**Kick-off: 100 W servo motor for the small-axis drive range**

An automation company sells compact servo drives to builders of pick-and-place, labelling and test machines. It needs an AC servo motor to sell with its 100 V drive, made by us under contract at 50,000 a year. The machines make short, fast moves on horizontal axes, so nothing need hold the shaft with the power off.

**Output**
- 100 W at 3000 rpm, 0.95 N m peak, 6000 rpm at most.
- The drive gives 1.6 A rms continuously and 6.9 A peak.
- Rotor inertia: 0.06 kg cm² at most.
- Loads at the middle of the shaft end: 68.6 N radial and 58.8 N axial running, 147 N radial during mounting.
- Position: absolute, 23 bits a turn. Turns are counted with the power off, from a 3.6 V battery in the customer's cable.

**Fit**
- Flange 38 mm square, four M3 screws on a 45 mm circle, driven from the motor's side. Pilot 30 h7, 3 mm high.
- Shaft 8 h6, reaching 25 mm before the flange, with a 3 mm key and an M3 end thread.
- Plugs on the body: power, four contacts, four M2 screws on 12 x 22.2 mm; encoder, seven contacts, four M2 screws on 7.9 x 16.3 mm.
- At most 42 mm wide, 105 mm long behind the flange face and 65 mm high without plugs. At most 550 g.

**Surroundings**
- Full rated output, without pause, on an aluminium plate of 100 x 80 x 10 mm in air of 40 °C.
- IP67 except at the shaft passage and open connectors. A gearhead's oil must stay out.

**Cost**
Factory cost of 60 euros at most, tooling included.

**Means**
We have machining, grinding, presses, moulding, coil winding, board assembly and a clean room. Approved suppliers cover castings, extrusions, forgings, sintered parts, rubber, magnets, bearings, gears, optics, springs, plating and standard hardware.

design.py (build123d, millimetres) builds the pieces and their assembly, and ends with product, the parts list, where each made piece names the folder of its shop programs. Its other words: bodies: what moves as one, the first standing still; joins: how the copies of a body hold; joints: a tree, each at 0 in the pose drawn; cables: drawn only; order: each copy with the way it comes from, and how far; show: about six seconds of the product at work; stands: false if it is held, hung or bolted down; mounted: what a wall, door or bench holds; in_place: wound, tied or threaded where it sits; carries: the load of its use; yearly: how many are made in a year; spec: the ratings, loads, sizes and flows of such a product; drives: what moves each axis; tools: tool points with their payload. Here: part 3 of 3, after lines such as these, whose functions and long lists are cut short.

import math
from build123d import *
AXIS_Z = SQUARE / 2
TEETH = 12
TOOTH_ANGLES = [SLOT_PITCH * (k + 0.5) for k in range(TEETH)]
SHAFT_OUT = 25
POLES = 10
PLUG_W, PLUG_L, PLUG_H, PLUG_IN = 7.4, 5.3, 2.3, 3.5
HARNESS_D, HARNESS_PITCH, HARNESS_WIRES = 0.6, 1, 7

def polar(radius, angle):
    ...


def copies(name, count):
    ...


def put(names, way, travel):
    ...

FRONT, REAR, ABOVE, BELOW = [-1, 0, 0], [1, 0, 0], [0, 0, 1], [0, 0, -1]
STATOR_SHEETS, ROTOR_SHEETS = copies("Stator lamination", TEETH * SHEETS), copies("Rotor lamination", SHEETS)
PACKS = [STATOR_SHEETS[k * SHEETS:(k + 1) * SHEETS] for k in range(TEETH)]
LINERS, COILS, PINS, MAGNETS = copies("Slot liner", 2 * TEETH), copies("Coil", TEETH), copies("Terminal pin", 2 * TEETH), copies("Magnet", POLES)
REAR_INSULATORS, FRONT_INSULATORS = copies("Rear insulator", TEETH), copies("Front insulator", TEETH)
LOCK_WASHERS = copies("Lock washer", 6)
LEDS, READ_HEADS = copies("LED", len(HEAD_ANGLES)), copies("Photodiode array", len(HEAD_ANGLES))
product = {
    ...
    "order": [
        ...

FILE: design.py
        *[{"group": f"tooth {k + 1}", "steps": [
            {"put": pack[:1]},
            *[put(sheet, REAR, 2) for sheet in pack[1:]],  # in the die
            put(LINERS[2 * k], [0, *polar(1, angle + 90)], 6),
            put(LINERS[2 * k + 1], [0, *polar(1, angle - 90)], 6),
            put(FRONT_INSULATORS[k], FRONT, 8),
            put(f"@terminal {k + 1}", REAR, 8),
            {"put": [COILS[k]], "in_place": "wound"}]}  # in layers, on the open tooth
          for k, (pack, angle) in enumerate(zip(PACKS, TOOTH_ANGLES))],
        {"group": "wound stator", "steps": [
            {"put": ["@tooth 1"]},
            *[put(f"@tooth {k + 1}", REAR, 56) for k in range(1, TEETH)],  # tongue in groove, round a mandrel
            put("Insulating cap-1", FRONT, 8),
            put("Connection board-1", REAR, 8)]},  # cap and board hold the ring together
        {"group": "rotor core", "steps": [{"put": ROTOR_SHEETS[:1]}, *[put(sheet, REAR, 2) for sheet in ROTOR_SHEETS[1:]]]},  # in the die
        {"group": "front end", "steps": [
            {"put": ["Front bracket-1"]},
            put(["Front bearing inner ring-1", "Front bearing outer ring-1"], REAR, 10),
            put("Bearing retainer-1", REAR, 6),
            put(copies("Retainer screw", 3), REAR, 10),
            put("Front O-ring-1", REAR, 8)]},
        {"group": "rotor unit", "steps": [
            {"put": ["Shaft-1"]},
            put("@rotor core", REAR, 66),  # in one stroke
            {"put": ["Magnet bond-1"], "in_place": "poured"},  # spread on the core
            *[put(magnet, [0, *polar(1, k * 360 / POLES)], 8) for k, magnet in enumerate(MAGNETS)],  # between the ribs; magnetised after the cure
            put(["Rear bearing inner ring-1", "Rear bearing outer ring-1"], REAR, 16),
            put("@front end", FRONT, 38),  # pressed on the inner ring, through the seal's seat
            put("Circlip-1", FRONT, 30)]},
        {"group": "rear end", "steps": [{"put": ["Rear bracket-1"]}, put("O-ring-1", FRONT, 6), put("Wave washer-1", FRONT, 10)]},
        {"group": "power inlet", "steps": [{"put": ["Power receptacle-1", *copies("Phase contact", 3), "Earth contact-1", "Receptacle bush-1"]},
                                           put("Receptacle gasket-1", BELOW, 10)]},  # threaded over the leads
        {"group": "light source", "steps": [{"put": ["Encoder holder-1"]}, put(LEDS, FRONT, 16)]},
        {"group": "encoder electronics", "steps": [{"put": ["Encoder board-1"]}, put(READ_HEADS, FRONT, 5), put("Board socket-1", REAR, 5)]},
        {"group": "cover unit", "steps": [{"put": copies("Insert", 4)}, put("Encoder cover-1", BELOW, 8),  # moulded round them
                                          put(["Encoder receptacle-1", *copies("Encoder contact", HARNESS_WIRES)], ABOVE, 10), put("Cover gasket-1", FRONT, 6)]},
        {"put": ["Frame-1"]},
        put("@wound stator", REAR, 64),  # the frame is at 200 C; the mandrel's key in a slot mouth sets the pads under the window
        put("@power inlet", ABOVE, 12),  # its leads come down on their pads, and are soldered through the open rear end
        put(LOCK_WASHERS[4:], ABOVE, 14),
        put(copies("Receptacle screw", 2), ABOVE, 14),
        # Under vacuum, rear end up. The gasket shuts the window; the mandrel shuts the ledge's hole, and its three screws fill the ledge's threads
        {"put": ["Potting-1"], "in_place": "poured"},
        put("@rotor unit", FRONT, 86),
        put(copies("Sealing washer", 3), FRONT, 20),
        put(copies("Front screw", 3), FRONT, 20),
        put("@rear end", REAR, 18),
        put(copies("Rear screw", 4), REAR, 20),
        put(["Oil seal-1", "Oil seal case-1", "Oil seal spring-1"], FRONT, 30),
        put("@light source", REAR, 12),
        put("Encoder hub-1", REAR, 12),  # slid onto its wetted seat
        put("Hub screw-1", REAR, 12),
        put("Code disc-1", REAR, 8),  # once the hub has set: nudged under a camera until its centring ring runs true
        put("Counter magnet-1", REAR, 5),
        put("@encoder electronics", REAR, 8),
        put(copies("Encoder screw", 3), REAR, 20),  # then the zero and the remaining error are measured against a master, and stored
        put("@cover unit", REAR, 22),
        {"put": ["Harness plug-1"], "path": [[0, 0, PLUG_IN + 0.5], [14, 0, 0]]},
        put(copies("Sleeve", 4), REAR, 24),
        put("Lid gasket-1", REAR, 6),
        put("Cover lid-1", REAR, 6),
        put(LOCK_WASHERS[:4], REAR, 30),
        put(copies("Cover screw", 4), REAR, 30),
        put("Key-1", ABOVE, 6),
        put("Label-1", [0, -1, 0], 5),
        put("Warning label-1", [0, 1, 0], 5),
    ],
    "show": [{"move": {"shaft": 90}, "seconds": 0.7}, {"move": {"shaft": 180}, "seconds": 0.7}, {"move": {"shaft": -90}, "seconds": 1.1},
             {"move": {"shaft": 1080}, "seconds": 2.3, "steady": True}, {"move": {"shaft": 720}, "seconds": 1.2}],
    "carries": [{"on": ["Shaft-1"], "newtons": 68.6}],
    "stands": False,
    "mounted": ["Frame-1"],
    "spec": {
        "size": [123, 38, None], "grams": 515, "volts": 100, "watts": 100, "ip": 67,
        "mates": [["Frame-1", "PCD 45"], ["Shaft-1", "M3"]],
        "loads": [{"joint": "shaft", "newton_metres": 0.95}, {"on": "Shaft-1", "newtons": 147, "way": [0, 0, -1], "at": [-SHAFT_OUT / 2, 0, AXIS_Z]}],
    },
}
